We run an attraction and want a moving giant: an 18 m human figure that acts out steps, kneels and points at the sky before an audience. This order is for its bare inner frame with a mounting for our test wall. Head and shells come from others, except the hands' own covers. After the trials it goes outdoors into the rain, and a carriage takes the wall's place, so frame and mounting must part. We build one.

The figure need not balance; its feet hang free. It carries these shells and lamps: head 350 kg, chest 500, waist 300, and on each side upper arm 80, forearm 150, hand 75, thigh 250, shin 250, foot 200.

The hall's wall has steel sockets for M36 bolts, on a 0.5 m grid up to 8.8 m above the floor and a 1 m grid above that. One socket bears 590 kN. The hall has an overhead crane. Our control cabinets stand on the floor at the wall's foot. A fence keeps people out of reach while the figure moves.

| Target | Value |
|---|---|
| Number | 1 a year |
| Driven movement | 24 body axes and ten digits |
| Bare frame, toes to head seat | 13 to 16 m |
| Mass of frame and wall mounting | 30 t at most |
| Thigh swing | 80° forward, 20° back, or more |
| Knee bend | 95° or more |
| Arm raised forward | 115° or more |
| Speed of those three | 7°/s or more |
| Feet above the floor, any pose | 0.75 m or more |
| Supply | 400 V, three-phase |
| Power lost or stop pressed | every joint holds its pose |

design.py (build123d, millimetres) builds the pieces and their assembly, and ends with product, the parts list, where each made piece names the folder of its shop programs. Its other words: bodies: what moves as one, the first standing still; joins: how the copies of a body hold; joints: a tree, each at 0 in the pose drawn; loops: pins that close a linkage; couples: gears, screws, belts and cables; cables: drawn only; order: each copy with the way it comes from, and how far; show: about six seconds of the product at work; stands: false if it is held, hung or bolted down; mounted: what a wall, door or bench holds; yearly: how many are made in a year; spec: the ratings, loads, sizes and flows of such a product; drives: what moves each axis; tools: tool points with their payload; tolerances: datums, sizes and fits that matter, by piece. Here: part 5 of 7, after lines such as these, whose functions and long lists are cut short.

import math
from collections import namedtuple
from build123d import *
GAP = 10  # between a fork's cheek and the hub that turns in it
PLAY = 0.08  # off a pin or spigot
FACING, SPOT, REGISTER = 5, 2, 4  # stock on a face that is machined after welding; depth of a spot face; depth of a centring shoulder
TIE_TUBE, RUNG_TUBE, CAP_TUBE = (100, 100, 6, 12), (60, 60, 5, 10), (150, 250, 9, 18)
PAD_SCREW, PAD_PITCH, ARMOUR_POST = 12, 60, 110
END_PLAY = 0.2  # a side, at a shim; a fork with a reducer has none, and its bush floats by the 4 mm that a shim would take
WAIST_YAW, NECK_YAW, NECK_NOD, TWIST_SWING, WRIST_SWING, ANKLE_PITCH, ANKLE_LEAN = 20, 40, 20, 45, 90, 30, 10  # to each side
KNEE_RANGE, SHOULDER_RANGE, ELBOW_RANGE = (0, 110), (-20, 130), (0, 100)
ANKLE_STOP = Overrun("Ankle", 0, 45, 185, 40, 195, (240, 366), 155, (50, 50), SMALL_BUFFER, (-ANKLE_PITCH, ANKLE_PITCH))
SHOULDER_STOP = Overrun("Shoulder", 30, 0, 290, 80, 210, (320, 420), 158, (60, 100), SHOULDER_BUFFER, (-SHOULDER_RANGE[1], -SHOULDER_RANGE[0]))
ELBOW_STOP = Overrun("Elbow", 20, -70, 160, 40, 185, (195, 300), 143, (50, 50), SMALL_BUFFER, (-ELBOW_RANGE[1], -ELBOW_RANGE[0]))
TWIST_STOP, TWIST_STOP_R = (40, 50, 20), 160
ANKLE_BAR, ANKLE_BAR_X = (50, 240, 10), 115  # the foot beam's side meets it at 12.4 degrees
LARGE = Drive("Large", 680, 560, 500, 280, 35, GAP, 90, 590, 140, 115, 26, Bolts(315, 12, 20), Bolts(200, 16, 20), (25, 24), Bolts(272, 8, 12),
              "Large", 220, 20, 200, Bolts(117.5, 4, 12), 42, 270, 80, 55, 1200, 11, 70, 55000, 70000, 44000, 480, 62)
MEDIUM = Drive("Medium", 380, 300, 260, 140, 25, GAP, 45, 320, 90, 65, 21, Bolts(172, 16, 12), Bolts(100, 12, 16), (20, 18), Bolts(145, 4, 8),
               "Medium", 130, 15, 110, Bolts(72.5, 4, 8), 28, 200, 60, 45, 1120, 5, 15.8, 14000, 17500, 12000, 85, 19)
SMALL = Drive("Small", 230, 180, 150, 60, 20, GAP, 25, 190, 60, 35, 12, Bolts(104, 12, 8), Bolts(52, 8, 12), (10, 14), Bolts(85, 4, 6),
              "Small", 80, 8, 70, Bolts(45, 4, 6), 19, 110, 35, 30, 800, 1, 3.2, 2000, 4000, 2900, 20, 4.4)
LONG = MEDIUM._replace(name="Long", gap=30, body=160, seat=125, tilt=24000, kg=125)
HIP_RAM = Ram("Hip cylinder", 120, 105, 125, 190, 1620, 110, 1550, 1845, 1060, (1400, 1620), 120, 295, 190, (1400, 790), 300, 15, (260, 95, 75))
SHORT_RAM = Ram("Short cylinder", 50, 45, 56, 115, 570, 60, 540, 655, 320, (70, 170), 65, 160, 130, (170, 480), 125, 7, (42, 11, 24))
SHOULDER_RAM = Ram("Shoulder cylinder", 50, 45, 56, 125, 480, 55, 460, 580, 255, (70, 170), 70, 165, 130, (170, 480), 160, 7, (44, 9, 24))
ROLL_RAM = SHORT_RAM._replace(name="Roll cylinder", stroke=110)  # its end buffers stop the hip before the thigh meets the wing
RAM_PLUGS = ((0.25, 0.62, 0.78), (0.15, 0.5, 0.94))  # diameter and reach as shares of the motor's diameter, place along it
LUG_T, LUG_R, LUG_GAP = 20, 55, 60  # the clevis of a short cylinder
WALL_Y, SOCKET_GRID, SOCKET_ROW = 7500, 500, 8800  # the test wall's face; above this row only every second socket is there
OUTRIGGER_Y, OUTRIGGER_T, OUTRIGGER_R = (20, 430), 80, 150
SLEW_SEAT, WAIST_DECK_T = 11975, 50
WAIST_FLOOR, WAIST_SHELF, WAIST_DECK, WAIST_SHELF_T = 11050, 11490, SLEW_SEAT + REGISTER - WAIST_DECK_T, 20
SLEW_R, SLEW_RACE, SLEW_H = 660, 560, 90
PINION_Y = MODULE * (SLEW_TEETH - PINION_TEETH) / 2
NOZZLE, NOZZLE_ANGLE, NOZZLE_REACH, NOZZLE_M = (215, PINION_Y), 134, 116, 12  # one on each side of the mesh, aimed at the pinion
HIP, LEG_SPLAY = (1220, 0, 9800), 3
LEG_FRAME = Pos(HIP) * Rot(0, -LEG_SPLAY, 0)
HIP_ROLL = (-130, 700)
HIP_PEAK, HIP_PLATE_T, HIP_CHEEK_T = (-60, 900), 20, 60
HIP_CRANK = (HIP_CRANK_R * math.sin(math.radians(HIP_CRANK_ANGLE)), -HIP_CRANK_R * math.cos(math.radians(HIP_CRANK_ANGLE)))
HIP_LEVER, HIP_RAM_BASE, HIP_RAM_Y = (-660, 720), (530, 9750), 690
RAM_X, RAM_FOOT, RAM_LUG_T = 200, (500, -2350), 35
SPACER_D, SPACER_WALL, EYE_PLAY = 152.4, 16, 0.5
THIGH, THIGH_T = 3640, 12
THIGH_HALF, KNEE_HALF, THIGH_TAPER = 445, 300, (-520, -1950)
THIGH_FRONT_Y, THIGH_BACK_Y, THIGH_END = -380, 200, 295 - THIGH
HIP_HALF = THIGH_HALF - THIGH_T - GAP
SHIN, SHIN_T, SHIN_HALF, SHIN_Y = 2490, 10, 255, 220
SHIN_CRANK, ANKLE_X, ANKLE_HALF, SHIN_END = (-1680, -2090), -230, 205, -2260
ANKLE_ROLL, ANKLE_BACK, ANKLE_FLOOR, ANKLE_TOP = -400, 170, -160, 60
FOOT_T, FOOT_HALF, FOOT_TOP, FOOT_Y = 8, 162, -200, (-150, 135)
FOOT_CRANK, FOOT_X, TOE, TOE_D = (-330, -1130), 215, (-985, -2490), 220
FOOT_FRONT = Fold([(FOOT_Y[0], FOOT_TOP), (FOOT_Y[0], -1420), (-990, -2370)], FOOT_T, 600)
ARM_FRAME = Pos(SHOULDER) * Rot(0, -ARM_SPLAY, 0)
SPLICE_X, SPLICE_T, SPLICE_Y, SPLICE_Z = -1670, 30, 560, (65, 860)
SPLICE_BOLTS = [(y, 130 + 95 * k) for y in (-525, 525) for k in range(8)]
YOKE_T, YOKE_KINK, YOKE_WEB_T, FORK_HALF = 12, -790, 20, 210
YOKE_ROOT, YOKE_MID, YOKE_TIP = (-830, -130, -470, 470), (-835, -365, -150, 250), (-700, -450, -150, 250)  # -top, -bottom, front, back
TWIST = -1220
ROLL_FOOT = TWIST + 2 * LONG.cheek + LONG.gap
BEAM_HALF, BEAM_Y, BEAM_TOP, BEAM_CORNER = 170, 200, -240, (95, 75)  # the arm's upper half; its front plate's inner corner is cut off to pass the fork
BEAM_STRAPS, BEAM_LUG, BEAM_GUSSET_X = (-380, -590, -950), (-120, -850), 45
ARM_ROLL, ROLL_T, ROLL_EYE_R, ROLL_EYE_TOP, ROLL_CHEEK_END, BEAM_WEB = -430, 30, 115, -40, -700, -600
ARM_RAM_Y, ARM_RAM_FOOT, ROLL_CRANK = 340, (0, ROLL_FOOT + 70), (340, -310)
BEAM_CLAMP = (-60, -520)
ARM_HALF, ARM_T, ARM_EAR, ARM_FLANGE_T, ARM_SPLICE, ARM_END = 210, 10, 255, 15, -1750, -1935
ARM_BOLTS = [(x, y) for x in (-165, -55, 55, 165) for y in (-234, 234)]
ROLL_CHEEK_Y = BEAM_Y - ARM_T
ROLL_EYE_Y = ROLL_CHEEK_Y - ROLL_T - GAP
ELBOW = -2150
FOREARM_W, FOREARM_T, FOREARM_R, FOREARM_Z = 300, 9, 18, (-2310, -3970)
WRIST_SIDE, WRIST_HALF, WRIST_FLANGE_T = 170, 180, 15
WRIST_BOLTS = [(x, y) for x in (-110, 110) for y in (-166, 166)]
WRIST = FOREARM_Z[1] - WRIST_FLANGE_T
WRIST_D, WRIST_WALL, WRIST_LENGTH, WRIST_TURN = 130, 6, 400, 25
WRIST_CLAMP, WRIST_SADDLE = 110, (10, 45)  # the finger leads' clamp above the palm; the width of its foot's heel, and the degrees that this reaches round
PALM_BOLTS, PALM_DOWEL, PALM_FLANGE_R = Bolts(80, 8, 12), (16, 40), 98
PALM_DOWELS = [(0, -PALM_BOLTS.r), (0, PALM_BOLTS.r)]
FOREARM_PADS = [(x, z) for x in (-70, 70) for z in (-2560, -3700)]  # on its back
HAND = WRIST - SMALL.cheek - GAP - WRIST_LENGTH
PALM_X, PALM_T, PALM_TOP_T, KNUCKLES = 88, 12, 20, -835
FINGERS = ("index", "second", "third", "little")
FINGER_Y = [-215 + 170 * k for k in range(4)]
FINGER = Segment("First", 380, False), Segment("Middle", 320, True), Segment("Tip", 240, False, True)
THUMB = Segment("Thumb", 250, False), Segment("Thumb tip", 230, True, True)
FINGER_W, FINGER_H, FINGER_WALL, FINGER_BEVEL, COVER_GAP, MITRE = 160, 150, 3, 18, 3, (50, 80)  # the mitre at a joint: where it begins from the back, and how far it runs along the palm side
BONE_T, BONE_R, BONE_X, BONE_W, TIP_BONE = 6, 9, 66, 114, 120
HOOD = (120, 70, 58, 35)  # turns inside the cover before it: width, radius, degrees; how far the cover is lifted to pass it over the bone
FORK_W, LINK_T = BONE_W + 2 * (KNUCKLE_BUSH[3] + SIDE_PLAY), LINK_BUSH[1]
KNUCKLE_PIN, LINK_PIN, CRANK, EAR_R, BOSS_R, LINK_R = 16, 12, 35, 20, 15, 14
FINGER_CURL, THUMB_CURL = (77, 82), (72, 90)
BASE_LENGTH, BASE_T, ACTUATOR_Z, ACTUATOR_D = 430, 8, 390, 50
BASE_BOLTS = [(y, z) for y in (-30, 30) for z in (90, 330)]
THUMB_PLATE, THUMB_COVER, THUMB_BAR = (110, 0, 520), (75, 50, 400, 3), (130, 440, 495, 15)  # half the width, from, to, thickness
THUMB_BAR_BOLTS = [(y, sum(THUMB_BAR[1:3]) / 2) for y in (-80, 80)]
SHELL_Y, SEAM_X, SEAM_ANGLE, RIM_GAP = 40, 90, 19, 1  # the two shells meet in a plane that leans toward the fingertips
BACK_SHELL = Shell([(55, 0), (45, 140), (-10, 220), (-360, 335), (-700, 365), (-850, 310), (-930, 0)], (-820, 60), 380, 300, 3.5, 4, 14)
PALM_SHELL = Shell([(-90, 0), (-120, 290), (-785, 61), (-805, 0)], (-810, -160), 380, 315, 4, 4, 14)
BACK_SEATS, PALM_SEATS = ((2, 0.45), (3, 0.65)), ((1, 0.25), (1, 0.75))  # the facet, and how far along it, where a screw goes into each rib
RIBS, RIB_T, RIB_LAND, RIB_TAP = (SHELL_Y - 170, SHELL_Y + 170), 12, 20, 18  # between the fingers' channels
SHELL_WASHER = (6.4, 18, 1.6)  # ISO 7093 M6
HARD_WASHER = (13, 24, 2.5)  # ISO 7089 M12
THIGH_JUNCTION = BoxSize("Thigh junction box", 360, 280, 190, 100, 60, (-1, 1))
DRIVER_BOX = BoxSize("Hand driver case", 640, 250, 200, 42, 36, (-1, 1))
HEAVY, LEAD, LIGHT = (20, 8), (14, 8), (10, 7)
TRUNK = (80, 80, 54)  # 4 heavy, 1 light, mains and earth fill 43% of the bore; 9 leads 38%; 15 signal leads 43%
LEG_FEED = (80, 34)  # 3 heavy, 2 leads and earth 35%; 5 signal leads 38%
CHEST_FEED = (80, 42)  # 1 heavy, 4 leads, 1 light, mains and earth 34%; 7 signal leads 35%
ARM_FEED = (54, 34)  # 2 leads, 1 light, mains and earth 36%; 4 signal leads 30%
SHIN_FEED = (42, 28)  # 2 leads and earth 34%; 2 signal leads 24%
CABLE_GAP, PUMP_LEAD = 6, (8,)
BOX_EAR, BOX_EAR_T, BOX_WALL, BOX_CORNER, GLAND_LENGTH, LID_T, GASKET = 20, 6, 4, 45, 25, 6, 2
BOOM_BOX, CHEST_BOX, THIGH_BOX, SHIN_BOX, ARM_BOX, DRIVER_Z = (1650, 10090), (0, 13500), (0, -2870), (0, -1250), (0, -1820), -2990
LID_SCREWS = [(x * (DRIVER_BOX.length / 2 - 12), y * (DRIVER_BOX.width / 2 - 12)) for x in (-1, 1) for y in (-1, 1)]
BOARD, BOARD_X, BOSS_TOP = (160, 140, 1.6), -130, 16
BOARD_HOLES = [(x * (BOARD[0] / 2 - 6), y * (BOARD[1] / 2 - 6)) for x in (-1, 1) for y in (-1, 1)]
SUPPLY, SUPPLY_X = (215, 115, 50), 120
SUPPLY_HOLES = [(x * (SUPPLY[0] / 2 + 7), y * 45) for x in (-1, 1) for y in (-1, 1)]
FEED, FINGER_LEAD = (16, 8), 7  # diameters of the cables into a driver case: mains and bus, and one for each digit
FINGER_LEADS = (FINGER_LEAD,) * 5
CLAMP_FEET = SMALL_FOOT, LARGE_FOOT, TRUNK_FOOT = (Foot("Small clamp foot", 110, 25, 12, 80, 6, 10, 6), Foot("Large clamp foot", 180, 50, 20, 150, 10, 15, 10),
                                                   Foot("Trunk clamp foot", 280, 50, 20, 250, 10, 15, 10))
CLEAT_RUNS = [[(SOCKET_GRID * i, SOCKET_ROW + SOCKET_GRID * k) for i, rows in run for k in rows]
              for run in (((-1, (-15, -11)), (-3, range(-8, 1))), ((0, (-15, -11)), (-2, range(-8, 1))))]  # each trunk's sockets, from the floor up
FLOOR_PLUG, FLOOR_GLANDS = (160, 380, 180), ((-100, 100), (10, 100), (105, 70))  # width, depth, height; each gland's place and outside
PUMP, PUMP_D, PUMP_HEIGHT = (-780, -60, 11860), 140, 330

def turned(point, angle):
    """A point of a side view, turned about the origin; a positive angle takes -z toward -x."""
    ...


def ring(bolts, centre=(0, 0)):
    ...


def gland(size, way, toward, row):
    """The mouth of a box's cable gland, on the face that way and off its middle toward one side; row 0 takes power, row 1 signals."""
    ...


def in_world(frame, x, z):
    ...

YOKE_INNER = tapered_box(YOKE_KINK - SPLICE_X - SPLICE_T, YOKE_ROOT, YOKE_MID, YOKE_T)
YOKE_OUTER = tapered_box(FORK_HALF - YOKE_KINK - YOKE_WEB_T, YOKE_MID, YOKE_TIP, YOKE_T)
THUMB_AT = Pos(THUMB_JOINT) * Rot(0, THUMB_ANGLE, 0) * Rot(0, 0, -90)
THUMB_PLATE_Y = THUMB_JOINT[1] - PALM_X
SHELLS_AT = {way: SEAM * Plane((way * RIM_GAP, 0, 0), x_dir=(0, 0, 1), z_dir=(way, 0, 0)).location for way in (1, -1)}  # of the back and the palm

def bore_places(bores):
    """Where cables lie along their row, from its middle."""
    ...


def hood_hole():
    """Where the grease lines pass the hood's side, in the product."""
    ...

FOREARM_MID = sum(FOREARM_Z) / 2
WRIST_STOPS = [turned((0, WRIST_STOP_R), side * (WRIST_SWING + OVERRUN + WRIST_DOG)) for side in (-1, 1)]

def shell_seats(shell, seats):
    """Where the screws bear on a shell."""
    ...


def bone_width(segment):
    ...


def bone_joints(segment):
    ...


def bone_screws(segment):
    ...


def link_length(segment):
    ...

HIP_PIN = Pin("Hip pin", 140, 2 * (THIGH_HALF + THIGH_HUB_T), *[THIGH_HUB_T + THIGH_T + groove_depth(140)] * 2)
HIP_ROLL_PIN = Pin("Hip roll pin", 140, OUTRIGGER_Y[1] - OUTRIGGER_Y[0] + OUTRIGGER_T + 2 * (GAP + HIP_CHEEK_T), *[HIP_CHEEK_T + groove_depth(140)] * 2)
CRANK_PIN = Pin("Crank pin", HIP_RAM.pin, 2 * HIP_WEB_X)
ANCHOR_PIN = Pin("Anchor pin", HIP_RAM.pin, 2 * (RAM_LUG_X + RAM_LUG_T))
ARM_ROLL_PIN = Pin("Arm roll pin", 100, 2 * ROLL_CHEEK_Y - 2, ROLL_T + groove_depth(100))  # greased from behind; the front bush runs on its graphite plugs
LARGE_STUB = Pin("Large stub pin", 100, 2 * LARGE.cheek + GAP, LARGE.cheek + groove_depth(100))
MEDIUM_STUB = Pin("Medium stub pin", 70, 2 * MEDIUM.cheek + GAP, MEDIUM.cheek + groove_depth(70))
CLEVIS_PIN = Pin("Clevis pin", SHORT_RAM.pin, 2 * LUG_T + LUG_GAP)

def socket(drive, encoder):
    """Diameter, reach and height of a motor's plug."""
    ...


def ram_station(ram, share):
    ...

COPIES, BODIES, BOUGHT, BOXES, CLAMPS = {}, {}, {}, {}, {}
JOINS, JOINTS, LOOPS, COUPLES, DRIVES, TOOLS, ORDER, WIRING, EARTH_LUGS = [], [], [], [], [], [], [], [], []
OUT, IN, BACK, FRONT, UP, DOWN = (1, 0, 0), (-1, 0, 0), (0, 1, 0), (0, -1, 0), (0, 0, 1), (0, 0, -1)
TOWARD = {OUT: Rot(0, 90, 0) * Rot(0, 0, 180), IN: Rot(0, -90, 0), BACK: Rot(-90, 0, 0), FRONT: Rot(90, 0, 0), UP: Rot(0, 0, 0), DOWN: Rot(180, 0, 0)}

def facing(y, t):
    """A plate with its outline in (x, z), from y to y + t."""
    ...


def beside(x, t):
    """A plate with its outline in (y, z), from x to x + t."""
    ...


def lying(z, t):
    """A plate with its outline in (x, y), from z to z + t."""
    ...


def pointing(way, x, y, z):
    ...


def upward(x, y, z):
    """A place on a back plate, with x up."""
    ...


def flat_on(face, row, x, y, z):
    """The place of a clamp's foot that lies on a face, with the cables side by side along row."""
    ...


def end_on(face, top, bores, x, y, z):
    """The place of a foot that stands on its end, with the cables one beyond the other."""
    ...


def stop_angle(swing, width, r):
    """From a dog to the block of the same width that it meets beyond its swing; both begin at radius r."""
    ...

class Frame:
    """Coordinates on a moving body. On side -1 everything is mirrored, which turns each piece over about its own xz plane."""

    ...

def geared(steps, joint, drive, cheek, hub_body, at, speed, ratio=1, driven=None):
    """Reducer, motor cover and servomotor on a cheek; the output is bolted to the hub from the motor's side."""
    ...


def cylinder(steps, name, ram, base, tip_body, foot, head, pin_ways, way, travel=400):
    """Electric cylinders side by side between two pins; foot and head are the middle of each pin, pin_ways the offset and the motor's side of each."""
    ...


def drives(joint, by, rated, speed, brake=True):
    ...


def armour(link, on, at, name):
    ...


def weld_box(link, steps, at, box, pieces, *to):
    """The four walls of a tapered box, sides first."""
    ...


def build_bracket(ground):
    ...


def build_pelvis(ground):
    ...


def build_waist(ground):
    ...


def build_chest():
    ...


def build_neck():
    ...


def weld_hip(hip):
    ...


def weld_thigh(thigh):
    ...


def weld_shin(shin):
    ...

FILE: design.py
def weld_ankle(ankle):
    steps, half = [], ANKLE_HALF - GAP
    floor = ankle.fit(steps, "Ankle floor", lying(ANKLE_FLOOR, 20), DOWN)
    hubs = [ankle.fit(steps, f"Ankle {kind} hub", beside(s * half, -s * MEDIUM.cheek), UP, floor) for kind, s in (("drive", 1), ("pin", -1))]
    cheek = ankle.fit(steps, "Ankle roll cheek", ankle.over(facing(ANKLE_BACK, MEDIUM.cheek + FACING)), BACK, floor, *hubs)
    for s in (1, -1):
        ankle.fit(steps, "Ankle rib", beside(s * half, -s * 20), BACK, cheek)
        ankle.fit(steps, "Ankle stop", Pos(s * ANKLE_BAR_X, -ANKLE_BAR[1] / 2, 0) * lying(ANKLE_FLOOR, -ANKLE_BAR[2]), DOWN, floor)
    ankle.fit(steps, "Ankle front", facing(FOOT_Y[0], SHIN_T), FRONT, floor)
    for way in (-1, 1):
        ankle.dog(steps, "Ankle dog", ANKLE_STOP, way, Location(), *hubs)
    ankle.raised_clamp(steps, cheek, "ankle roll", LEAD, flat_on(BACK, IN, 0, ANKLE_BACK + MEDIUM.cheek + FACING, -40))
    ankle.bush(steps, 70, pointing(IN, -half, 0, 0), hubs[1])
    return steps


def weld_foot(foot):
    steps = []
    outer = foot.fit(steps, "Left foot outer", Location(), OUT)
    webs = [foot.fit(steps, "Foot web", lying(FOOT_TOP - 15, -FOOT_T), IN, outer),
            foot.fit(steps, "Foot web", Pos(FOOT_X, 0, 0) * lying(FOOT_CRANK[1] - 30, -FOOT_T), IN, outer),
            foot.fit(steps, "Toe drum", pointing(OUT, FOOT_X, *TOE), IN, outer)]
    inner = foot.fit(steps, "Left foot inner", Location(), IN, *webs)
    face = foot.fit(steps, "Left foot front", Rot(0, 0, 90), FRONT, outer, inner)
    back = foot.fit(steps, "Left foot back", Rot(0, 0, 90), BACK, outer, inner)
    foot.fit(steps, "Foot hub", facing(FOOT_Y[1], MEDIUM.cheek), BACK, back)
    (y0, z0), (y1, z1) = FOOT_FRONT.path[1:]
    instep = lambda x, back_from_toe, inward=0: Pos(FOOT_X + x, y1, z1) * Rot(-math.degrees(math.atan2(y0 - y1, z0 - z1)), 0, 0) * Pos(0, inward, back_from_toe)
    foot.fit(steps, "Seam strap", instep(0, 110) * facing(0, -12), FRONT, face)
    for side, way in ((outer, OUT), (inner, IN)):
        foot.fit(steps, "Toe boss", pointing(way, FOOT_X + way[0] * FOOT_HALF, *TOE), way, side, travel=100)
        foot.lugs(steps, side, *(instep(way[0] * FOOT_HALF, at, 90) * TOWARD[way] for at in (560, 860)))
    armour(foot, face, (FOOT_X, TOE[0] / 2, TOE[1] + 500), "foot")
    return steps


def build_leg(ground, name, side):
    hip, thigh = (Frame(f"{name} {part}", LEG_FRAME, side) for part in ("hip", "thigh"))
    shin = Frame(f"{name} shin", LEG_FRAME * Pos(0, 0, -THIGH), side)
    ankle, foot = (Frame(f"{name} {part}", shin.at * Pos(ANKLE_X, 0, -SHIN), side) for part in ("ankle", "foot"))
    pelvis, steps, motors = Frame(ground.body, side=side), [], {}
    hip.hang(steps, hip.body, weld_hip(hip), UP)
    thigh.hang(steps, thigh.body, weld_thigh(thigh), DOWN)
    for way in (OUT, IN):
        thigh.shim(steps, 140, pointing(way, way[0] * HIP_HALF, 0, 0), BACK, 1000)
    thigh.pin(steps, HIP_PIN, pointing(OUT, HIP_PIN.length / 2, 0, 0))
    by, motors["hip pitch"] = cylinder(steps, f"{name} hip pitch", HIP_RAM, thigh, hip.body, (0, *RAM_FOOT), (0, *HIP_CRANK), [(RAM_X, IN), (RAM_X, OUT)], BACK, 700)
    for link, pin, spot in ((hip, CRANK_PIN, HIP_CRANK), (thigh, ANCHOR_PIN, RAM_FOOT)):
        link.fit(steps, "Middle spacer", pointing(OUT, 0, *spot) * Rot(0, 0, -90), BACK, travel=500)
        link.pin(steps, pin, pointing(OUT, pin.length / 2, *spot))
        link.fit(steps, "Set screw", pointing(BACK, 0, spot[0] + (pin.d - PLAY) / 2 + SPACER_WALL, spot[1]), BACK, travel=30)
    thigh.box(steps, upward(THIGH_BOX[0], THIGH_BACK_Y, THIGH_BOX[1]), THIGH_JUNCTION)
    shin.hang(steps, shin.body, weld_shin(shin), (0, 0.6, -1), bent=30)
    knee = KNEE_HALF + LARGE.cheek
    motors["knee"] = geared(steps, f"{name} knee", LARGE, thigh, shin.body, pointing(OUT, knee, 0, -THIGH), 10)
    thigh.pin(steps, LARGE_STUB, pointing(IN, -knee, 0, -THIGH))
    shin.box(steps, upward(SHIN_BOX[0], SHIN_Y, SHIN_BOX[1]))
    ankle.hang(steps, ankle.body, weld_ankle(ankle), DOWN)
    cheek = ANKLE_HALF + MEDIUM.cheek
    motors["ankle pitch"] = geared(steps, f"{name} ankle pitch", MEDIUM, ankle.on(shin.body), ankle.body, pointing(OUT, cheek, 0, 0), 10)
    ankle.on(shin.body).pin(steps, MEDIUM_STUB, pointing(IN, -cheek, 0, 0))
    foot.hang(steps, foot.body, weld_foot(foot), FRONT)
    motors["ankle roll"] = geared(steps, f"{name} ankle roll", MEDIUM, ankle, foot.body, pointing(BACK, 0, ANKLE_BACK + MEDIUM.cheek, ANKLE_ROLL) * Rot(0, 0, -90), 10)
    foot_pin, head_pin = ((x, HIP_RAM_Y, z) for x, z in (HIP_RAM_BASE, in_world(LEG_FRAME, *HIP_LEVER)))
    roll, motors["hip roll"] = cylinder(ORDER, f"{name} hip roll", ROLL_RAM, pelvis, hip.body, foot_pin, head_pin, [(0, BACK)], OUT, 800)
    pelvis.pin(ORDER, CLEVIS_PIN, pointing(BACK, *foot_pin) * Pos(0, 0, LUG_GAP / 2 + LUG_T))
    hip.hang(ORDER, f"{name} leg", steps, OUT)
    for way, y in ((FRONT, OUTRIGGER_Y[0]), (BACK, OUTRIGGER_Y[1] + OUTRIGGER_T)):
        hip.shim(ORDER, 140, pointing(way, HIP_ROLL[0], y, HIP_ROLL[1]), (-1, 0, 3), 400)
    hip.pin(ORDER, HIP_ROLL_PIN, pointing(BACK, HIP_ROLL[0], OUTRIGGER_Y[1] + OUTRIGGER_T + GAP + HIP_CHEEK_T, HIP_ROLL[1]))
    hip.pin(ORDER, CLEVIS_PIN, pointing(BACK, HIP_LEVER[0], HIP_RAM_Y + LUG_GAP / 2 + LUG_T, HIP_LEVER[1]))
    hip.hinge(f"{name} hip roll", ground.body, (HIP_ROLL[0], 265, HIP_ROLL[1]), FRONT, (-LEG_SPLAY, 10 - LEG_SPLAY))
    thigh.hinge(f"{name} hip pitch", hip.body, (0, 0, 0), IN, (-25, 95))
    shin.hinge(f"{name} knee", thigh.body, (0, 0, 0), OUT, KNEE_RANGE)
    ankle.hinge(f"{name} ankle pitch", shin.body, (0, 0, 0), OUT, (-ANKLE_PITCH, ANKLE_PITCH))
    foot.hinge(f"{name} ankle roll", ankle.body, (0, ANKLE_BACK, ANKLE_ROLL), FRONT, (-ANKLE_LEAN, ANKLE_LEAN))
    drives(f"{name} hip roll", roll, 60000, 3)  # 114 kN on a lever of 526 or more
    drives(f"{name} hip pitch", by, 165000, 8)
    return motors


# ---------------------------------------------------------------- hands
ALONG_FINGER = Plane((0, 0, 0), x_dir=BACK, z_dir=OUT).location


def hand_open(name, *digits):
    return {f"{name} {digit} knuckle": 4 - (THUMB_CURL if digit == "thumb" else FINGER_CURL)[0] for digit in digits}


def following(curl, segment):
    """How far a segment's link curls the next joint."""
    anchor = Vector(turned((-CRANK, CRANK), -curl)) + Vector(0, segment.length)
    r = math.hypot(CRANK, CRANK)
    between_ = math.acos((anchor.length ** 2 + r * r - link_length(segment) ** 2) / (2 * anchor.length * r))
    return 45 - math.degrees(math.atan2(anchor.Y, anchor.X) - between_)


def build_segment(frame, segment):
    """A bone with its bushes, in its cover."""
    steps = []
    bone = frame.fit(steps, f"{segment.name} bone", ALONG_FINGER, OUT)
    for z in [] if segment.wide else bone_joints(segment):
        for way in (FRONT, BACK):
            frame.fit(steps, "Knuckle bush", pointing(way, 0, way[1] * BONE_W / 2, z), way, bone, join="press", travel=20)
    lift = [(HOOD[3], 0, 0)] * (segment != FINGER[0])
    steps.append({"put": [frame.add(f"{segment.name} cover")], "path": [frame.way(move) for move in (*lift, (0, 0, -segment.length - 100))]})
    frame.screws(steps, 4, 10, Plane((FINGER_H / 2 - 4, 0, 0), x_dir=BACK, z_dir=OUT).location, [(0, z) for z in bone_screws(segment)])
    return steps


def build_finger(name, base, segments, curl):
    """A digit on its channel: a screw actuator turns the first segment, and crossed links curl the others."""
    steps, frames, (angle, shut) = [], [base], curl
    widths, drops = [FORK_W + 2 * BASE_T, *map(bone_width, segments)], [0, *(-segment.length for segment in segments)]
    base.fit(steps, "Finger base", ALONG_FINGER, OUT)

    def pin(stage, frame, d, grip, x, z):
        frame.fit(stage, f"Hinge pin {d}x{grip:g}", pointing(BACK, x, grip / 2, z), BACK, travel=grip + 10)
        frame.fit(stage, f"Circlip {d}", pointing(BACK, x, -grip / 2 - END_PLAY, z), FRONT, travel=15)

    def line(frame, start, end, body):
        return frame.within(Plane(start, x_dir=Vector(BACK).cross(Vector(start) - Vector(end)), z_dir=Vector(start) - Vector(end)).location, body)

    for k, segment in enumerate(segments):
        parent, joint, drop = frames[-1], f"{name} {'tip' if segment.tip else ('knuckle', 'middle')[k]}", drops[k]
        child = parent.within(Pos(0, 0, drop) * Rot(0, angle, 0), joint)
        crank = (Pos(0, 0, drop) * Rot(0, angle, 0) * Pos(CRANK, 0, CRANK)).position
        aside = build_segment(child, segment)
        if k:
            x, z = turned((-CRANK, CRANK), -last)
            pusher, bench = line(parent, (x, 0, z), crank, joint + " link"), []
            link = pusher.fit(bench, f"{segments[k - 1].name} link", Location(), UP)
            for eye_ in (0, -link_length(segments[k - 1])):
                pusher.fit(bench, "Link bush", pointing(BACK, 0, LINK_T / 2, eye_), BACK, link, join="press", travel=20)
            pusher.hang(aside, pusher.body, bench, UP, 100)
            pusher.hinge(pusher.body, frames[-2].body, (0, 0, 0), BACK)
            anchor = (frames[-2], LINK_PIN, widths[k - 1], -CRANK, CRANK + drops[k - 1])
        else:
            barrel = line(base, (CRANK, 0, ACTUATOR_Z), crank, name + " actuator")
            length = math.dist((CRANK, 0, ACTUATOR_Z), tuple(crank))
            pusher = barrel.on(name + " rod")
            by = [barrel.add("Finger actuator"), pusher.add("Finger actuator rod", Pos(0, 0, -length))]
            barrel.put(aside, by, UP, 100)
            barrel.hinge(barrel.body, base.body, (0, 0, 0), BACK)
            JOINTS.append({"name": pusher.body, "type": "slide", "on": barrel.body, "moves": pusher.body, "at": barrel.point(0, 0, -200), "axis": barrel.way(DOWN),
                           "range": [ACTUATOR_Z - CRANK - 3 - length, ACTUATOR_Z + CRANK + 3 - length]})
            anchor = (base, LINK_PIN, widths[0], CRANK, ACTUATOR_Z)
        pin(aside, child, LINK_PIN, widths[k + 1], CRANK, CRANK)
        parent.hang(steps, joint, aside, DOWN, 600)
        pin(steps, parent, KNUCKLE_PIN, max(widths[k:k + 2]), 0, drop)
        pin(steps, *anchor)
        child.hinge(joint, parent.body, (0, 0, 0), BACK, (-angle - bool(k), shut + bool(k) - angle))
        LOOPS.append({"between": [pusher.body, joint], "at": child.point(CRANK, 0, CRANK), "axis": child.way(BACK)})
        frames.append(child)
        last, angle, shut = angle, following(angle, segment), following(shut, segment)
    drives(f"{name} knuckle", by, 100, 30, False)
    return steps, barrel


def build_hand(name, wrist):
    """wrist: the arm's directions at the lower end of the wrist shaft."""
    palm, steps, actuators = Frame(wrist.body, wrist.at * Rot(0, 0, WRIST_TURN), wrist.side), [], []
    top = wrist.fit(steps, "Palm top", lying(0, -PALM_TOP_T), UP)
    back = palm.fit(steps, "Palm plate", beside(PALM_X, PALM_T), DOWN, top)
    for y in RIBS:
        palm.fit(steps, "Palm gusset", Pos(0, y, 0), IN, top, back)
        palm.fit(steps, "Back rib", Pos(0, y, 0), OUT, back)
    wrist.fit(steps, "Thumb plate", Pos(0, 0, -PALM_TOP_T) * facing(THUMB_PLATE_Y, -PALM_T), FRONT, top)
    palm.hang(ORDER, f"{name} palm", steps, DOWN, 300)
    under = pointing(DOWN, 0, 0, -PALM_TOP_T)
    palm.put(ORDER, [palm.add("Washer M12", under * Pos(*spot)) for spot in ring(PALM_BOLTS)], DOWN, 20)
    palm.screws(ORDER, PALM_BOLTS.m, 40, under * Pos(0, 0, HARD_WASHER[2]), ring(PALM_BOLTS))

    def shell(kind, size, seats, way, *path):
        ORDER.append({"put": [palm.add(f"{kind} shell", SHELLS_AT[way])], "path": [palm.way(move) for move in path]})
        for seat in shell_seats(size, seats):
            here = palm.within(SHELLS_AT[way] * seat)
            here.fit(ORDER, "Shell washer", Location(), UP, travel=20)
            here.screws(ORDER, 6, 20, Pos(0, 0, SHELL_WASHER[2]), [(0, 0)])

    def digit(kind, base, segments, curl):
        group, actuator = build_finger(f"{name} {kind}", base, segments, curl)
        base.hang(ORDER, f"{name} {kind}", group, DOWN, 700)
        actuators.append(actuator)
        return base

    shell("Palm", PALM_SHELL, PALM_SEATS, -1, (-80, 0, 0), (0, 0, -1200))
    face = Pos(PALM_X + PALM_T, 0, 0) * ALONG_FINGER
    thumb = digit("thumb", wrist.within(Pos(0, 0, -PALM_TOP_T) * THUMB_AT), THUMB, THUMB_CURL)
    for piece, size, bolts, length in (("Thumb cover plate", THUMB_COVER, BASE_BOLTS, 25), ("Thumb bar", THUMB_BAR, THUMB_BAR_BOLTS, 25)):
        thumb.fit(ORDER, piece, beside(PALM_X + PALM_T, size[3]), OUT, travel=50)
        thumb.screws(ORDER, 6, length, face * Pos(0, 0, size[3]), bolts)
    for finger, y in zip(FINGERS, FINGER_Y):
        digit(finger, palm.within(Pos(0, y, KNUCKLES)), FINGER, FINGER_CURL).screws(ORDER, 6, 20, face, BASE_BOLTS)
    shell("Back", BACK_SHELL, BACK_SEATS, 1, (600, 0, 0))
    armour(palm, back, (PALM_X, SHELL_Y, KNUCKLES / 2), "hand")
    return actuators

def build_driver_box(forearm):
    case = forearm.box(ORDER, pointing(IN, -FOREARM_W / 2, 0, DRIVER_Z), DRIVER_BOX)
    for piece, x, spots, t in (("Finger driver board", BOARD_X, BOARD_HOLES, BOARD[2]), ("Hand power supply", SUPPLY_X, SUPPLY_HOLES, 2)):
        case.fit(ORDER, piece, Pos(x, 0, BOSS_TOP), UP, travel=250)
        case.screws(ORDER, 4, 10, Pos(x, 0, BOSS_TOP + t), spots, path=[(0, 0, 250)])
    case.fit(ORDER, "Hand driver gasket", Pos(0, 0, DRIVER_BOX.height), UP, travel=50)
    case.fit(ORDER, "Hand driver lid", Pos(0, 0, DRIVER_BOX.height), UP, travel=50)
    case.screws(ORDER, 6, 20, Pos(0, 0, DRIVER_BOX.height + LID_T), LID_SCREWS)


# ---------------------------------------------------------------- arms
def weld_yoke(yoke):
    steps, along = [], lambda x: Pos(x, 0, 0) * Rot(0, 90, 0)
    flange = yoke.fit(steps, "Yoke flange", yoke.over(beside(SPLICE_X, SPLICE_T)), IN)
    root = weld_box(yoke, steps, along(SPLICE_X + SPLICE_T), YOKE_INNER,
                    {"left": "Yoke root top", "right": "Yoke root bottom", "front": "Yoke root front", "back": "Yoke root back"}, flange)
    web = yoke.fit(steps, "Yoke web", beside(YOKE_KINK, YOKE_WEB_T), OUT, *root)
    tip = weld_box(yoke, steps, along(YOKE_KINK + YOKE_WEB_T), YOKE_OUTER,
                   {"left": "Yoke tip top", "right": "Yoke tip bottom", "front": "Yoke tip wall", "back": "Yoke tip wall"}, web)
    cheeks = [yoke.fit(steps, "Shoulder drive cheek", beside(FORK_HALF, LARGE.cheek), OUT, *tip), yoke.fit(steps, "Shoulder pin cheek", beside(-FORK_HALF, -LARGE.cheek), DOWN, tip[1])]
    yoke.stop_plate(steps, SHOULDER_STOP, Location(), DOWN, *cheeks)
    yoke.fit(steps, "Fork back", facing(YOKE_TIP[3], ARM_T), BACK, tip[3])
    on_root, on_tip = (lambda wall, y, run, box=box, x=x: along(x) * box[wall][0] * Pos(y, 0, run) * Rot(-90, 0, 0) * Pos(0, 0, YOKE_T / 2)
                       for box, x in ((YOKE_INNER, SPLICE_X + SPLICE_T), (YOKE_OUTER, YOKE_KINK + YOKE_WEB_T)))
    cap = yoke.within(on_tip("left", 50, 760)).fit(steps, "Shoulder cap", Pos(0, 0, CAP_TUBE[0] / 2) * Rot(0, 0, 90) * Rot(0, 90, 0), UP, tip[0], travel=200)
    yoke.lugs(steps, cap, on_tip("left", 50, 930) * Pos(0, 0, CAP_TUBE[0]))
    yoke.lugs(steps, root[0], on_root("left", 50, 150))
    yoke.pads(steps, root[0], *(on_root("left", y, run) for y, run in ((-250, 330), (-110, 760))))
    yoke.pads(steps, root[2], on_root("front", 380, 420))
    for run in (200, 460, 720):
        yoke.within(on_root("right", -40, run)).fit(steps, "Seam strap", lying(0, 12), UP, root[1], travel=100)
    yoke.within(on_tip("front", 585, 555)).fit(steps, "Seam strap", lying(0, 12), UP, tip[2], travel=100)
    yoke.clamps(steps, root[1], "arm feed", ARM_FEED + LEAD, *(on_root("right", 0, run) * Rot(0, 0, 180) for run in (330, 620)))
    yoke.clamps(steps, root[3], "shoulder lead", HEAVY, on_root("back", -560, 450))
    yoke.clamps(steps, tip[3], "shoulder lead", HEAVY, on_tip("back", -600, 500))
    yoke.buffers(steps, SHOULDER_STOP, Location())
    return steps


def weld_shoulder(block):
    steps, half = [], FORK_HALF - GAP
    eyes = [block.fit(steps, "Roll eye", facing(ROLL_EYE_Y, -ROLL_T), BACK)]
    hubs = [block.fit(steps, f"Shoulder {kind} hub", beside(way[0] * half, -way[0] * LARGE.cheek), way, *eyes) for kind, way in (("drive", OUT), ("pin", IN))]
    eyes.append(block.fit(steps, "Roll eye", facing(-ROLL_EYE_Y, ROLL_T), DOWN, *hubs))
    for s in (-1, 1):
        block.fit(steps, "Roll crank", facing(ARM_RAM_Y + s * LUG_GAP / 2, s * LUG_T), DOWN, *hubs)
    for way in (-1, 1):
        block.dog(steps, "Shoulder dog", SHOULDER_STOP, way, Location(), *hubs)
    block.bush(steps, 100, pointing(IN, -half, 0, 0), hubs[1])
    for eye_, way in zip(eyes, (BACK, FRONT)):
        block.bush(steps, 100, pointing(way, 0, way[1] * ROLL_EYE_Y, ARM_ROLL), eye_)
    return steps


def weld_roll_link(link):
    steps = []
    hub = link.fit(steps, "Twist hub", link.over(lying(ROLL_FOOT, -LONG.cheek - FACING)), DOWN)
    link.fit(steps, "Twist stop", Pos(0, TWIST_STOP_R, 0) * lying(ROLL_FOOT - LONG.cheek - FACING, -TWIST_STOP[2]), DOWN, hub)
    outer, inner = sides = [link.fit(steps, f"Beam {name}", beside(s * BEAM_HALF, -s * ARM_T), UP, hub) for name, s in (("outer", 1), ("inner", -1))]
    web = link.fit(steps, "Beam web", lying(BEAM_WEB, -ARM_T), UP, *sides)
    cheeks = [link.fit(steps, "Roll cheek", facing(way[1] * ROLL_CHEEK_Y, -way[1] * ROLL_T), way, web, *sides) for way in (FRONT, BACK)]
    face = link.fit(steps, "Beam front", facing(-BEAM_Y, ARM_T), FRONT, hub, cheeks[0], *sides)
    link.fit(steps, "Beam back", facing(BEAM_Y, -ARM_T), BACK, hub, cheeks[1], *sides)
    for s in (-1, 1):
        link.fit(steps, "Roll lug", facing(ARM_RAM_Y + s * LUG_GAP / 2, s * LUG_T), UP, hub, *sides)
        link.fit(steps, "Roll gusset", Pos(s * BEAM_GUSSET_X, -BEAM_Y, ROLL_FOOT) * Rot(0, 0, -90), FRONT, hub, face)
    for z in BEAM_STRAPS:
        link.fit(steps, "Seam strap", Pos(0, 0, z) * facing(-BEAM_Y, -12), FRONT, face)
    link.lugs(steps, outer, pointing(OUT, BEAM_HALF, *BEAM_LUG))
    link.raised_clamp(steps, inner, "arm feed", ARM_FEED + LEAD, flat_on(IN, BACK, -BEAM_HALF, *BEAM_CLAMP))
    return steps


def weld_twist_cheek(arm):
    steps, angle = [], stop_angle(TWIST_SWING, TWIST_STOP[0], TWIST_STOP_R)
    cheek = arm.fit(steps, "Twist cheek", lying(TWIST, LONG.cheek), DOWN)
    for side in (1, -1):
        arm.fit(steps, "Twist stop", Rot(0, 0, side * angle) * Pos(0, TWIST_STOP_R, 0) * lying(TWIST + LONG.cheek, TWIST_STOP[2]), UP, cheek)
    return steps


def weld_upper_arm(arm):
    steps, elbow = [], Pos(0, 0, ELBOW)
    flange = arm.fit(steps, "Arm flange", lying(TWIST, -ARM_FLANGE_T), UP)
    sides = [arm.fit(steps, "Arm side", beside(s * ARM_HALF, -s * ARM_T), DOWN, flange) for s in (1, -1)]
    cheeks = [arm.fit(steps, f"Elbow {kind} cheek", elbow * beside(s * ARM_HALF, -s * MEDIUM.cheek), DOWN, side) for kind, s, side in zip(("drive", "pin"), (1, -1), sides)]
    arm.stop_plate(steps, ELBOW_STOP, elbow, DOWN, *cheeks)
    face = arm.fit(steps, "Arm front", facing(-ARM_HALF, ARM_T), FRONT, flange, *sides, *cheeks)
    arm.fit(steps, "Arm back", facing(ARM_HALF, -ARM_T), BACK, flange, *sides, *cheeks)
    arm.fit(steps, "Seam strap", Pos(0, 0, -1570) * facing(-ARM_HALF, -12), FRONT, face)
    for side, way in zip(sides, (OUT, IN)):
        arm.lugs(steps, side, pointing(way, way[0] * ARM_HALF, -120, -1420))
    arm.raised_clamp(steps, sides[1], "upper arm", ARM_FEED, flat_on(IN, BACK, -ARM_HALF, 110, -1420))
    arm.raised_clamp(steps, cheeks[1], "elbow", FEED + LIGHT, elbow * flat_on(IN, (0, 1, -1), -ARM_HALF, 120, 130))
    arm.buffers(steps, ELBOW_STOP, elbow)
    armour(arm, face, (0, 0, (TWIST + ELBOW) / 2), "upper arm")
    return steps


def weld_forearm(arm):
    steps, half = [], FOREARM_W / 2
    tube = arm.fit(steps, "Forearm tube", Pos(0, 0, FOREARM_MID), UP)
    flange = arm.fit(steps, "Forearm flange", lying(FOREARM_Z[1], -WRIST_FLANGE_T), DOWN, tube)
    hubs = [arm.fit(steps, f"Forearm {kind} hub", Pos(0, 0, ELBOW) * beside(way[0] * half, way[0] * MEDIUM.cheek), way, tube) for kind, way in (("drive", OUT), ("pin", IN))]
    for way in (-1, 1):
        arm.dog(steps, "Elbow dog", ELBOW_STOP, way, Pos(0, 0, ELBOW), *hubs)
    arm.fit(steps, "Seam strap", Pos(0, 0, FOREARM_Z[0] - 130) * facing(-half, -12), FRONT, tube)
    post = arm.fit(steps, "Armour post", pointing(OUT, half + ARMOUR_POST / 2, -40, -3830), OUT, tube, travel=100)
    arm.pads(steps, post, pointing(OUT, half + ARMOUR_POST, -40, -3830))
    arm.pads(steps, tube, *(pointing(BACK, x, half, z) for x, z in FOREARM_PADS))
    arm.raised_clamp(steps, hubs[1], "elbow", FEED + LIGHT, flat_on(IN, BACK, -half - MEDIUM.cheek, 22, ELBOW - 250))
    arm.clamps(steps, tube, "wrist lead", LIGHT, flat_on(BACK, OUT, -60, half, DRIVER_Z), flat_on(IN, BACK, -half, 70, -3560))
    arm.clamps(steps, flange, "wrist", FINGER_LEADS, flat_on(IN, BACK, -WRIST_SIDE, -60, FOREARM_Z[1]))
    arm.bush(steps, 70, pointing(IN, -half - MEDIUM.cheek, 0, ELBOW), hubs[1])
    armour(arm, tube, (0, 0, FOREARM_MID), "forearm")
    return steps


def weld_wrist(hand):
    steps, palm = [], Pos(0, 0, HAND) * Rot(0, 0, WRIST_TURN)
    tube = hand.fit(steps, "Wrist shaft", Pos(0, 0, HAND), UP)
    hand.fit(steps, "Wrist hub", lying(HAND + WRIST_LENGTH, -SMALL.cheek), UP, tube)
    flange = hand.fit(steps, "Wrist flange", palm * lying(0, SMALL.cheek), DOWN, tube)
    foot = palm * end_on(IN, BACK, FINGER_LEADS, -WRIST_D / 2, 0, WRIST_CLAMP)
    hand.within(foot).fit(steps, "Wrist clamp foot", Location(), OUT, tube, travel=30)
    hand.clamp("wrist", FINGER_LEADS, foot * Pos(0, 0, SMALL_FOOT.t))
    for x, y in PALM_DOWELS:
        hand.fit(steps, "Dowel {}x{}".format(*PALM_DOWEL), palm * Pos(x, y, SMALL.cheek), DOWN, flange, join="press", travel=50)
    return steps


def build_arm(name, side):
    yoke = Frame("chest", ARM_FRAME, side)
    block, link, upper, fore, hand = (yoke.on(f"{name} {part}") for part in ("shoulder", "roll link", "upper arm", "forearm", "hand"))
    motors, cheek = {}, FORK_HALF + LARGE.cheek
    yoke.hang(ORDER, f"{name} yoke", weld_yoke(yoke), OUT)
    yoke.screws(ORDER, 20, 55, Plane((SPLICE_X + SPLICE_T, 0, 0), x_dir=BACK, z_dir=OUT).location, SPLICE_BOLTS, True)
    block.hang(ORDER, block.body, weld_shoulder(block), DOWN)
    motors["shoulder pitch"] = geared(ORDER, f"{name} shoulder pitch", LARGE, yoke, block.body, pointing(OUT, cheek, 0, 0), 10)
    yoke.pin(ORDER, LARGE_STUB, pointing(IN, -cheek, 0, 0))
    link.hang(ORDER, link.body, weld_roll_link(link), DOWN)
    for way in (FRONT, BACK):
        link.shim(ORDER, 100, pointing(way, 0, way[1] * ROLL_EYE_Y, ARM_ROLL), OUT, 400)
    link.pin(ORDER, ARM_ROLL_PIN, pointing(BACK, 0, ROLL_CHEEK_Y, ARM_ROLL))
    foot_pin, head_pin = ((x, ARM_RAM_Y, z) for x, z in (ARM_RAM_FOOT, ROLL_CRANK))
    by, motors["shoulder roll"] = cylinder(ORDER, f"{name} shoulder roll", SHOULDER_RAM, link, block.body, foot_pin, head_pin, [(0, BACK)], (1, 0, 1), 600)
    for frame, spot in ((link, foot_pin), (block, head_pin)):
        frame.pin(ORDER, CLEVIS_PIN, pointing(BACK, *spot) * Pos(0, 0, LUG_GAP / 2 + LUG_T))
    upper.hang(ORDER, f"{name} twist cheek", weld_twist_cheek(upper), DOWN, 100)
    motors["twist"] = geared(ORDER, f"{name} twist", LONG, upper, link.body, pointing(DOWN, 0, 0, TWIST) * Rot(0, 0, -90), 15)
    upper.hang(ORDER, upper.body, weld_upper_arm(upper), DOWN)
    upper.screws(ORDER, 12, 35, pointing(DOWN, 0, 0, TWIST - ARM_FLANGE_T), ARM_BOLTS)
    upper.box(ORDER, upward(ARM_BOX[0], ARM_HALF, ARM_BOX[1]))
    fore.hang(ORDER, fore.body, weld_forearm(fore), DOWN)
    motors["elbow"] = geared(ORDER, f"{name} elbow", MEDIUM, upper, fore.body, pointing(OUT, ARM_HALF, 0, ELBOW), 15)
    upper.pin(ORDER, MEDIUM_STUB, pointing(IN, -ARM_HALF, 0, ELBOW))
    build_driver_box(fore)
    wrist = []
    plate_ = fore.fit(wrist, "Wrist cheek", lying(WRIST, -SMALL.cheek), UP)
    for x, y in WRIST_STOPS:
        fore.fit(wrist, "Small stop pin", Pos(x, y, WRIST), DOWN, plate_, join="press", travel=60)
    hand.hang(wrist, f"{name} wrist shaft", weld_wrist(hand), DOWN, 80)
    motors["wrist"] = geared(wrist, f"{name} wrist", SMALL, fore, hand.body, pointing(UP, 0, 0, WRIST) * Rot(0, 0, 180), 20)
    fore.hang(ORDER, f"{name} wrist", wrist, DOWN, 500)
    fore.screws(ORDER, 10, 35, pointing(DOWN, 0, 0, WRIST - SMALL.cheek), WRIST_BOLTS)
    motors["fingers"] = build_hand(name, Frame(hand.body, ARM_FRAME * Pos(0, 0, HAND), side))
    block.hinge(f"{name} shoulder pitch", "chest", (0, 0, 0), IN, SHOULDER_RANGE)
    link.hinge(f"{name} shoulder roll", block.body, (0, 0, ARM_ROLL), FRONT, (0, 45))
    upper.hinge(f"{name} twist", link.body, (0, 0, TWIST), UP, (-TWIST_SWING, TWIST_SWING))
    fore.hinge(f"{name} elbow", upper.body, (0, 0, ELBOW), IN, ELBOW_RANGE)
    hand.hinge(f"{name} wrist", fore.body, (0, 0, WRIST), UP, (-WRIST_SWING - WRIST_TURN, WRIST_SWING - WRIST_TURN))
    drives(f"{name} shoulder roll", by, 40000, 8)  # 160 kN on a lever of 260 or more
    return motors


GROUND = Frame("pelvis")
MOUNTED = build_bracket(GROUND)
build_pelvis(GROUND)
YAW_MOTOR, WAIST_CYLINDERS = build_waist(GROUND)
build_chest()
NECK_MOTORS = build_neck()
FLOOR_PLUGS = [Pos(CLAMPS[f"wall {k}", 1][0][0].spot.X, WALL_Y - FLOOR_PLUG[1] / 2 - 20) * Rot(0, 0, 90) for k in range(len(CLEAT_RUNS))]
GROUND.put(ORDER, [GROUND.add("Floor plug", at) for at in FLOOR_PLUGS], FRONT, 300)
SIDES = {"left": 1, "right": -1}
LEG_MOTORS = {name: build_leg(GROUND, name, side) for name, side in SIDES.items()}
ARM_MOTORS = {name: build_arm(name, side) for name, side in SIDES.items()}
ORDER.extend(WIRING)


# ================================================================ cables
CABLES = []
BLACK, YELLOW = "black rubber", "#c9a227 plastic"


def headings(stations):
    """Which way a cable runs at each station; between its ends it takes a given way forward or backward."""
    ways = [stations[0].way]
    for before, here, after in zip(stations, stations[1:], stations[2:]):
        onward = (here.spot - before.spot).normalized() + (after.spot - here.spot).normalized()
        ways.append(here.way * math.copysign(1, here.way.dot(onward)) if here.way else onward)
    return [way.normalized() for way in (*ways, stations[-1].way)]


def cable(d, finish, stations):
    through = [[station.body, list(station.spot + way * run), list(way)] for station, way in zip(stations, headings(stations)) for run in sorted({-station.grip / 2, station.grip / 2})]
    CABLES.append({"d": d, "finish": finish, "through": through})


def into(*plugs_):
    return [plug._replace(way=-plug.way) for plug in plugs_]


def abreast(sizes, *route):
    """Rows of stations for cables side by side. A gland, clamp or plug is such a row; between two of them the first cable leads, and the row turns evenly unless told."""
    held, places, rows = [k for k, stop in enumerate(route) if isinstance(stop, list)], bore_places(sizes), list(route)
    ways = headings([stop[0] if k in held else stop for k, stop in enumerate(route)])
    for a, b in zip(held, held[1:]):
        first, last = ((route[k][-1].spot - route[k][0].spot).normalized() for k in (a, b))
        for k in range(a + 1, b):
            row = route[k].beside or first * (b - k) + last * (k - a)
            row = (row - ways[k] * row.dot(ways[k])).normalized()
            rows[k] = [route[k]._replace(spot=route[k].spot + row * (x - places[0]), way=ways[k]) for x in places]
    return rows


def harness(sizes, *route, signal=BLACK):
    """Power cables, and last their signal cable, from one row of glands or plugs to another."""
    for k, stations in enumerate(zip(*abreast(sizes, *route[:-1], into(*route[-1])))):
        cable(sizes[k], signal if k == len(sizes) - 1 else BLACK, stations)


def share(rows, start, end):
    """The stations of some of the cables in their rows."""
    return [row[start:end] for row in rows]


def glands(link, way, toward=(0, 0, 0)):
    """A pair of glands on a link's box: on the face that looks that way, off its middle toward one side."""
    frame, at, size = BOXES[link.body, link.side]
    local = lambda d: (Location((0, 0, 0), at.orientation).inverse() * Pos(d)).position
    return [frame.via(*(at * Pos(gland(size, local(way), local(toward), row))).position, way) for row in (0, 1)]


def plugs(motor, drive):
    return [motor.via(out, 0, z, OUT) for _, out, z in (socket(drive, False), socket(drive, True))]


def ram_plugs(barrel, ram):
    return [barrel.via(ram.motor_x + ram.motor_d * out, 0, ram_station(ram, share), OUT) for _, out, share in RAM_PLUGS]


def angled_plugs(barrel, ram, sizes):
    """The plugs turned so that their leads leave toward the front."""
    side = -math.copysign(1, barrel.way(BACK)[1])
    return [barrel.via(ram.motor_x + ram.motor_d * out - size / 2 - 2, side * ram.motor_d * d / 2, ram_station(ram, share), (0, side, 0)) for (d, out, share), size in zip(RAM_PLUGS, sizes)]


def trunk_to_box(half, *route):
    """A trunk's three conduits part behind its last clamp, and rise into the box on this side."""
    rows, (front, _) = abreast(TRUNK, *route), glands(half, DOWN, FRONT)
    cable(TRUNK[0], BLACK, [*(row[0] for row in rows), half.via(610, 2355, 9355), half.via(570, 1980, 9325), half.via(460, 1655, 9475), *into(front)])
    harness(TRUNK[1:], *share(rows, 1, 3), half.via(610, 2445, 9480), half.via(585, 2130, 9440), half.via(475, 1870, 9550), glands(half, DOWN, BACK))


def wire_trunk():
    right, left = Frame("pelvis", side=-1), Frame("pelvis")
    at = left.via
    floor = [[left.within(plug).via(x, 0, FLOOR_PLUG[2], UP) for x, _ in FLOOR_GLANDS] for plug in FLOOR_PLUGS]
    cleats = CLAMPS["wall 0", 1]
    trunk_to_box(right, floor[0], *cleats[:2], at(-1135, 7240, 4050), *cleats[2:], at(-1535, 7190, 9085), at(-1290, 7030, 9225), at(-1030, 6810, 9255), *CLAMPS["strut", -1][::-1])
    cleats = CLAMPS["wall 1", 1]
    trunk_to_box(left, floor[1], *cleats[:2], at(-635, 7240, 4050), *cleats[2:], at(-1105, 7195, 9125), at(-1010, 7025, 9395), at(-885, 6785, 9560), *CLAMPS["brace", -1][::-1],
                 at(-760, 5215, 9680), at(-720, 4790, 9610), at(-310, 4435, 9715), *CLAMPS["tie", 1], at(335, 4095, 9730), at(605, 3865, 9760), at(705, 3535, 9665), at(625, 3020, 9460), *CLAMPS["strut", 1])


def wire_body():
    waist, chest, right = Frame("waist"), Frame("chest"), Frame("pelvis", side=-1)
    for side, way, barrel in zip((-1, 1), (IN, OUT), WAIST_CYLINDERS):  # an arch that pays out as the waist bows; up through the slewing ring, and out at the chest's back
        half, (boom, waist_back, chest_back) = Frame("pelvis", side=side), CLAMPS["chest feed", side]
        inside, above = half.on("waist").via, half.on("chest").via
        liner = [above(x, y, SLEW_SEAT, UP)._replace(grip=SLEW_H) for x, y in ((44, 5), (26, -60))]
        harness(CHEST_FEED, glands(half, UP, BACK), boom, half.via(410, 1795, 11135), half.via(435, 1630, 11390), inside(465, 1355, 11460), inside(495, 800, 11235), waist_back,
                inside(420, 315, 11255), inside(245, 115, 11400), inside(95, 25, 11645), liner, above(50, 55, 12185), above(75, 260, 12330, beside=(1, -0.5, 0.5)), chest_back,
                above(90, 685, 12395), above(95, 805, 12530), above(100, 825, 12700), above(120, 660, 13030), glands(chest, DOWN, way), signal=YELLOW)
        harness(LEAD, glands(half, FRONT, UP), half.via(380, 1100, 10290), *CLAMPS["waist cylinder", side], half.via(395, 965, 10755), half.via(460, 780, 11060), ram_plugs(barrel, SHORT_RAM))
    (x, y, z), r, (hole_x, hole_y, hole_z) = PUMP, PUMP_D / 2, hood_hole()
    power, sense = glands(right, UP, FRONT)
    boom = CLAMPS["yaw lead", -1][0]
    harness(LEAD, [power, sense], boom[:2], right.via(430, 1585, 11000), right.via(545, 1505, 11390), waist.via(-585, 1255, 11530), waist.via(-515, 710, 11405), *CLAMPS["yaw window", -1],
            waist.via(-490, 370, 11430), waist.via(-390, 175, 11500), waist.via(-195, 80, 11580), plugs(YAW_MOTOR, MEDIUM))
    cable(*PUMP_LEAD, BLACK, [sense._replace(spot=sense.spot + Vector(IN) * (LEAD[1] + CABLE_GAP)), boom[2], right.via(515, 1535, 10935), right.via(745, 1455, 11375), waist.via(-845, 1155, 11515),
                              waist.via(-820, 680, 11410), *CLAMPS["pump lead", -1][0], waist.via(-815, 295, 11530), waist.via(-815, 200, 11760), waist.via(x - 30, y + r, z + 30, FRONT)])
    rows = CLAMPS["neck", 1]
    harness(LEAD, glands(chest, UP, IN), *share(rows, 0, 2), chest.via(-15, 445, 15045), plugs(NECK_MOTORS[0], SMALL))
    harness(LEAD, glands(chest, UP, OUT), *share(rows, 2, 4), chest.via(80, 510, 15000), chest.via(185, 425, 15205), Frame("neck").via(130, 280, 15365), *CLAMPS["neck cheek", 1],
            Frame("neck").via(-240, 170, 15410), plugs(NECK_MOTORS[1], SMALL))
    cable(8, BLACK, [waist.via(x, y + r, z + 110, BACK), waist.via(x + 10, y + 140, z + 120), waist.via(-SLEW_R - 55, 80, SLEW_SEAT + 35), waist.via(-SLEW_R, 50, SLEW_SEAT + 40, OUT)])  # greases the raceway
    for side in (-1, 1):  # and these the teeth
        cable(8, BLACK, [waist.via(x + 6 * side, y + r, z + 70, BACK), waist.via(x + 6 * side, y + 170, z), waist.via(-hole_x - 30, hole_y + 6 * side, hole_z, OUT), waist.via(30 - hole_x, hole_y + 6 * side, hole_z, OUT),
                         *([waist.via(-300, 330, hole_z), waist.via(0, PINION_Y + 140, hole_z)] if side > 0 else []), waist.via(side * NOZZLE[0], NOZZLE[1], WAIST_DECK - 10, UP)])


def wire_leg(name, side):
    motors, pelvis = LEG_MOTORS[name], Frame("pelvis", side=side)
    hip, thigh = (Frame(f"{name} {part}", LEG_FRAME, side) for part in ("hip", "thigh"))
    shin = Frame(f"{name} shin", LEG_FRAME * Pos(0, 0, -THIGH), side)
    ankle = Frame(f"{name} ankle", shin.at * Pos(ANKLE_X, 0, -SHIN), side)
    harness(LEAD, glands(pelvis, FRONT, DOWN), pelvis.via(450, 1200, 9970), pelvis.via(510, 1060, 10060), ram_plugs(motors["hip roll"][0], ROLL_RAM))
    ridge, corner = CLAMPS["gable", side]
    harness(LEG_FEED, glands(pelvis, FRONT), pelvis.via(525, 985, 10345), pelvis.via(635, 825, 10570), pelvis.via(730, 615, 10720), *CLAMPS["outrigger", side],
            pelvis.via(750, -15, 10755), ridge, hip.via(-185, -425, 950), hip.via(-60, -485, 875), hip.via(180, -435, 695), corner,
            hip.via(605, -305, 445), hip.via(685, -115, 240), thigh.via(565, 125, -305), *CLAMPS["thigh", side],
            thigh.via(465, 125, -2495), thigh.via(425, 195, -2665), thigh.via(315, 245, -2770), glands(thigh, OUT, UP), signal=YELLOW)
    for barrel, way, clamp in zip(motors["hip pitch"], (IN, OUT), CLAMPS["hip cylinder", side]):
        s = way[0]
        harness(HEAVY, glands(thigh, UP, way), thigh.via(s * 90, 245, -2300), clamp, thigh.via(s * 300, 250, -1620), thigh.via(s * 540, 300, -1470), angled_plugs(barrel, HIP_RAM, HEAVY))
    harness(HEAVY, glands(thigh, OUT, DOWN), thigh.via(340, 230, -3010), *CLAMPS["knee lead", side], thigh.via(395, 25, -3225), thigh.via(595, -25, -3320), plugs(motors["knee"], LARGE))
    above, below = CLAMPS["shin feed", side]
    harness(SHIN_FEED, glands(thigh, IN, DOWN), thigh.via(-430, 165, -3005), above, thigh.via(-515, 30, -3455), shin.via(-485, -25, -245), below,
            shin.via(-400, 150, -975), shin.via(-295, 240, -1150), glands(shin, IN, UP))
    harness(LEAD, glands(shin, OUT, DOWN), shin.via(290, 220, -1390), *CLAMPS["ankle pitch", side], shin.via(290, 20, -2000), plugs(motors["ankle pitch"], MEDIUM), signal=YELLOW)
    above, below = CLAMPS["ankle roll", side]
    harness(LEAD, glands(shin, DOWN, IN), above, shin.via(-150, 335, -2095), shin.via(-195, 540, -2215), ankle.via(0, 420, 110), below,
            ankle.via(5, 390, -175), plugs(motors["ankle roll"], MEDIUM))
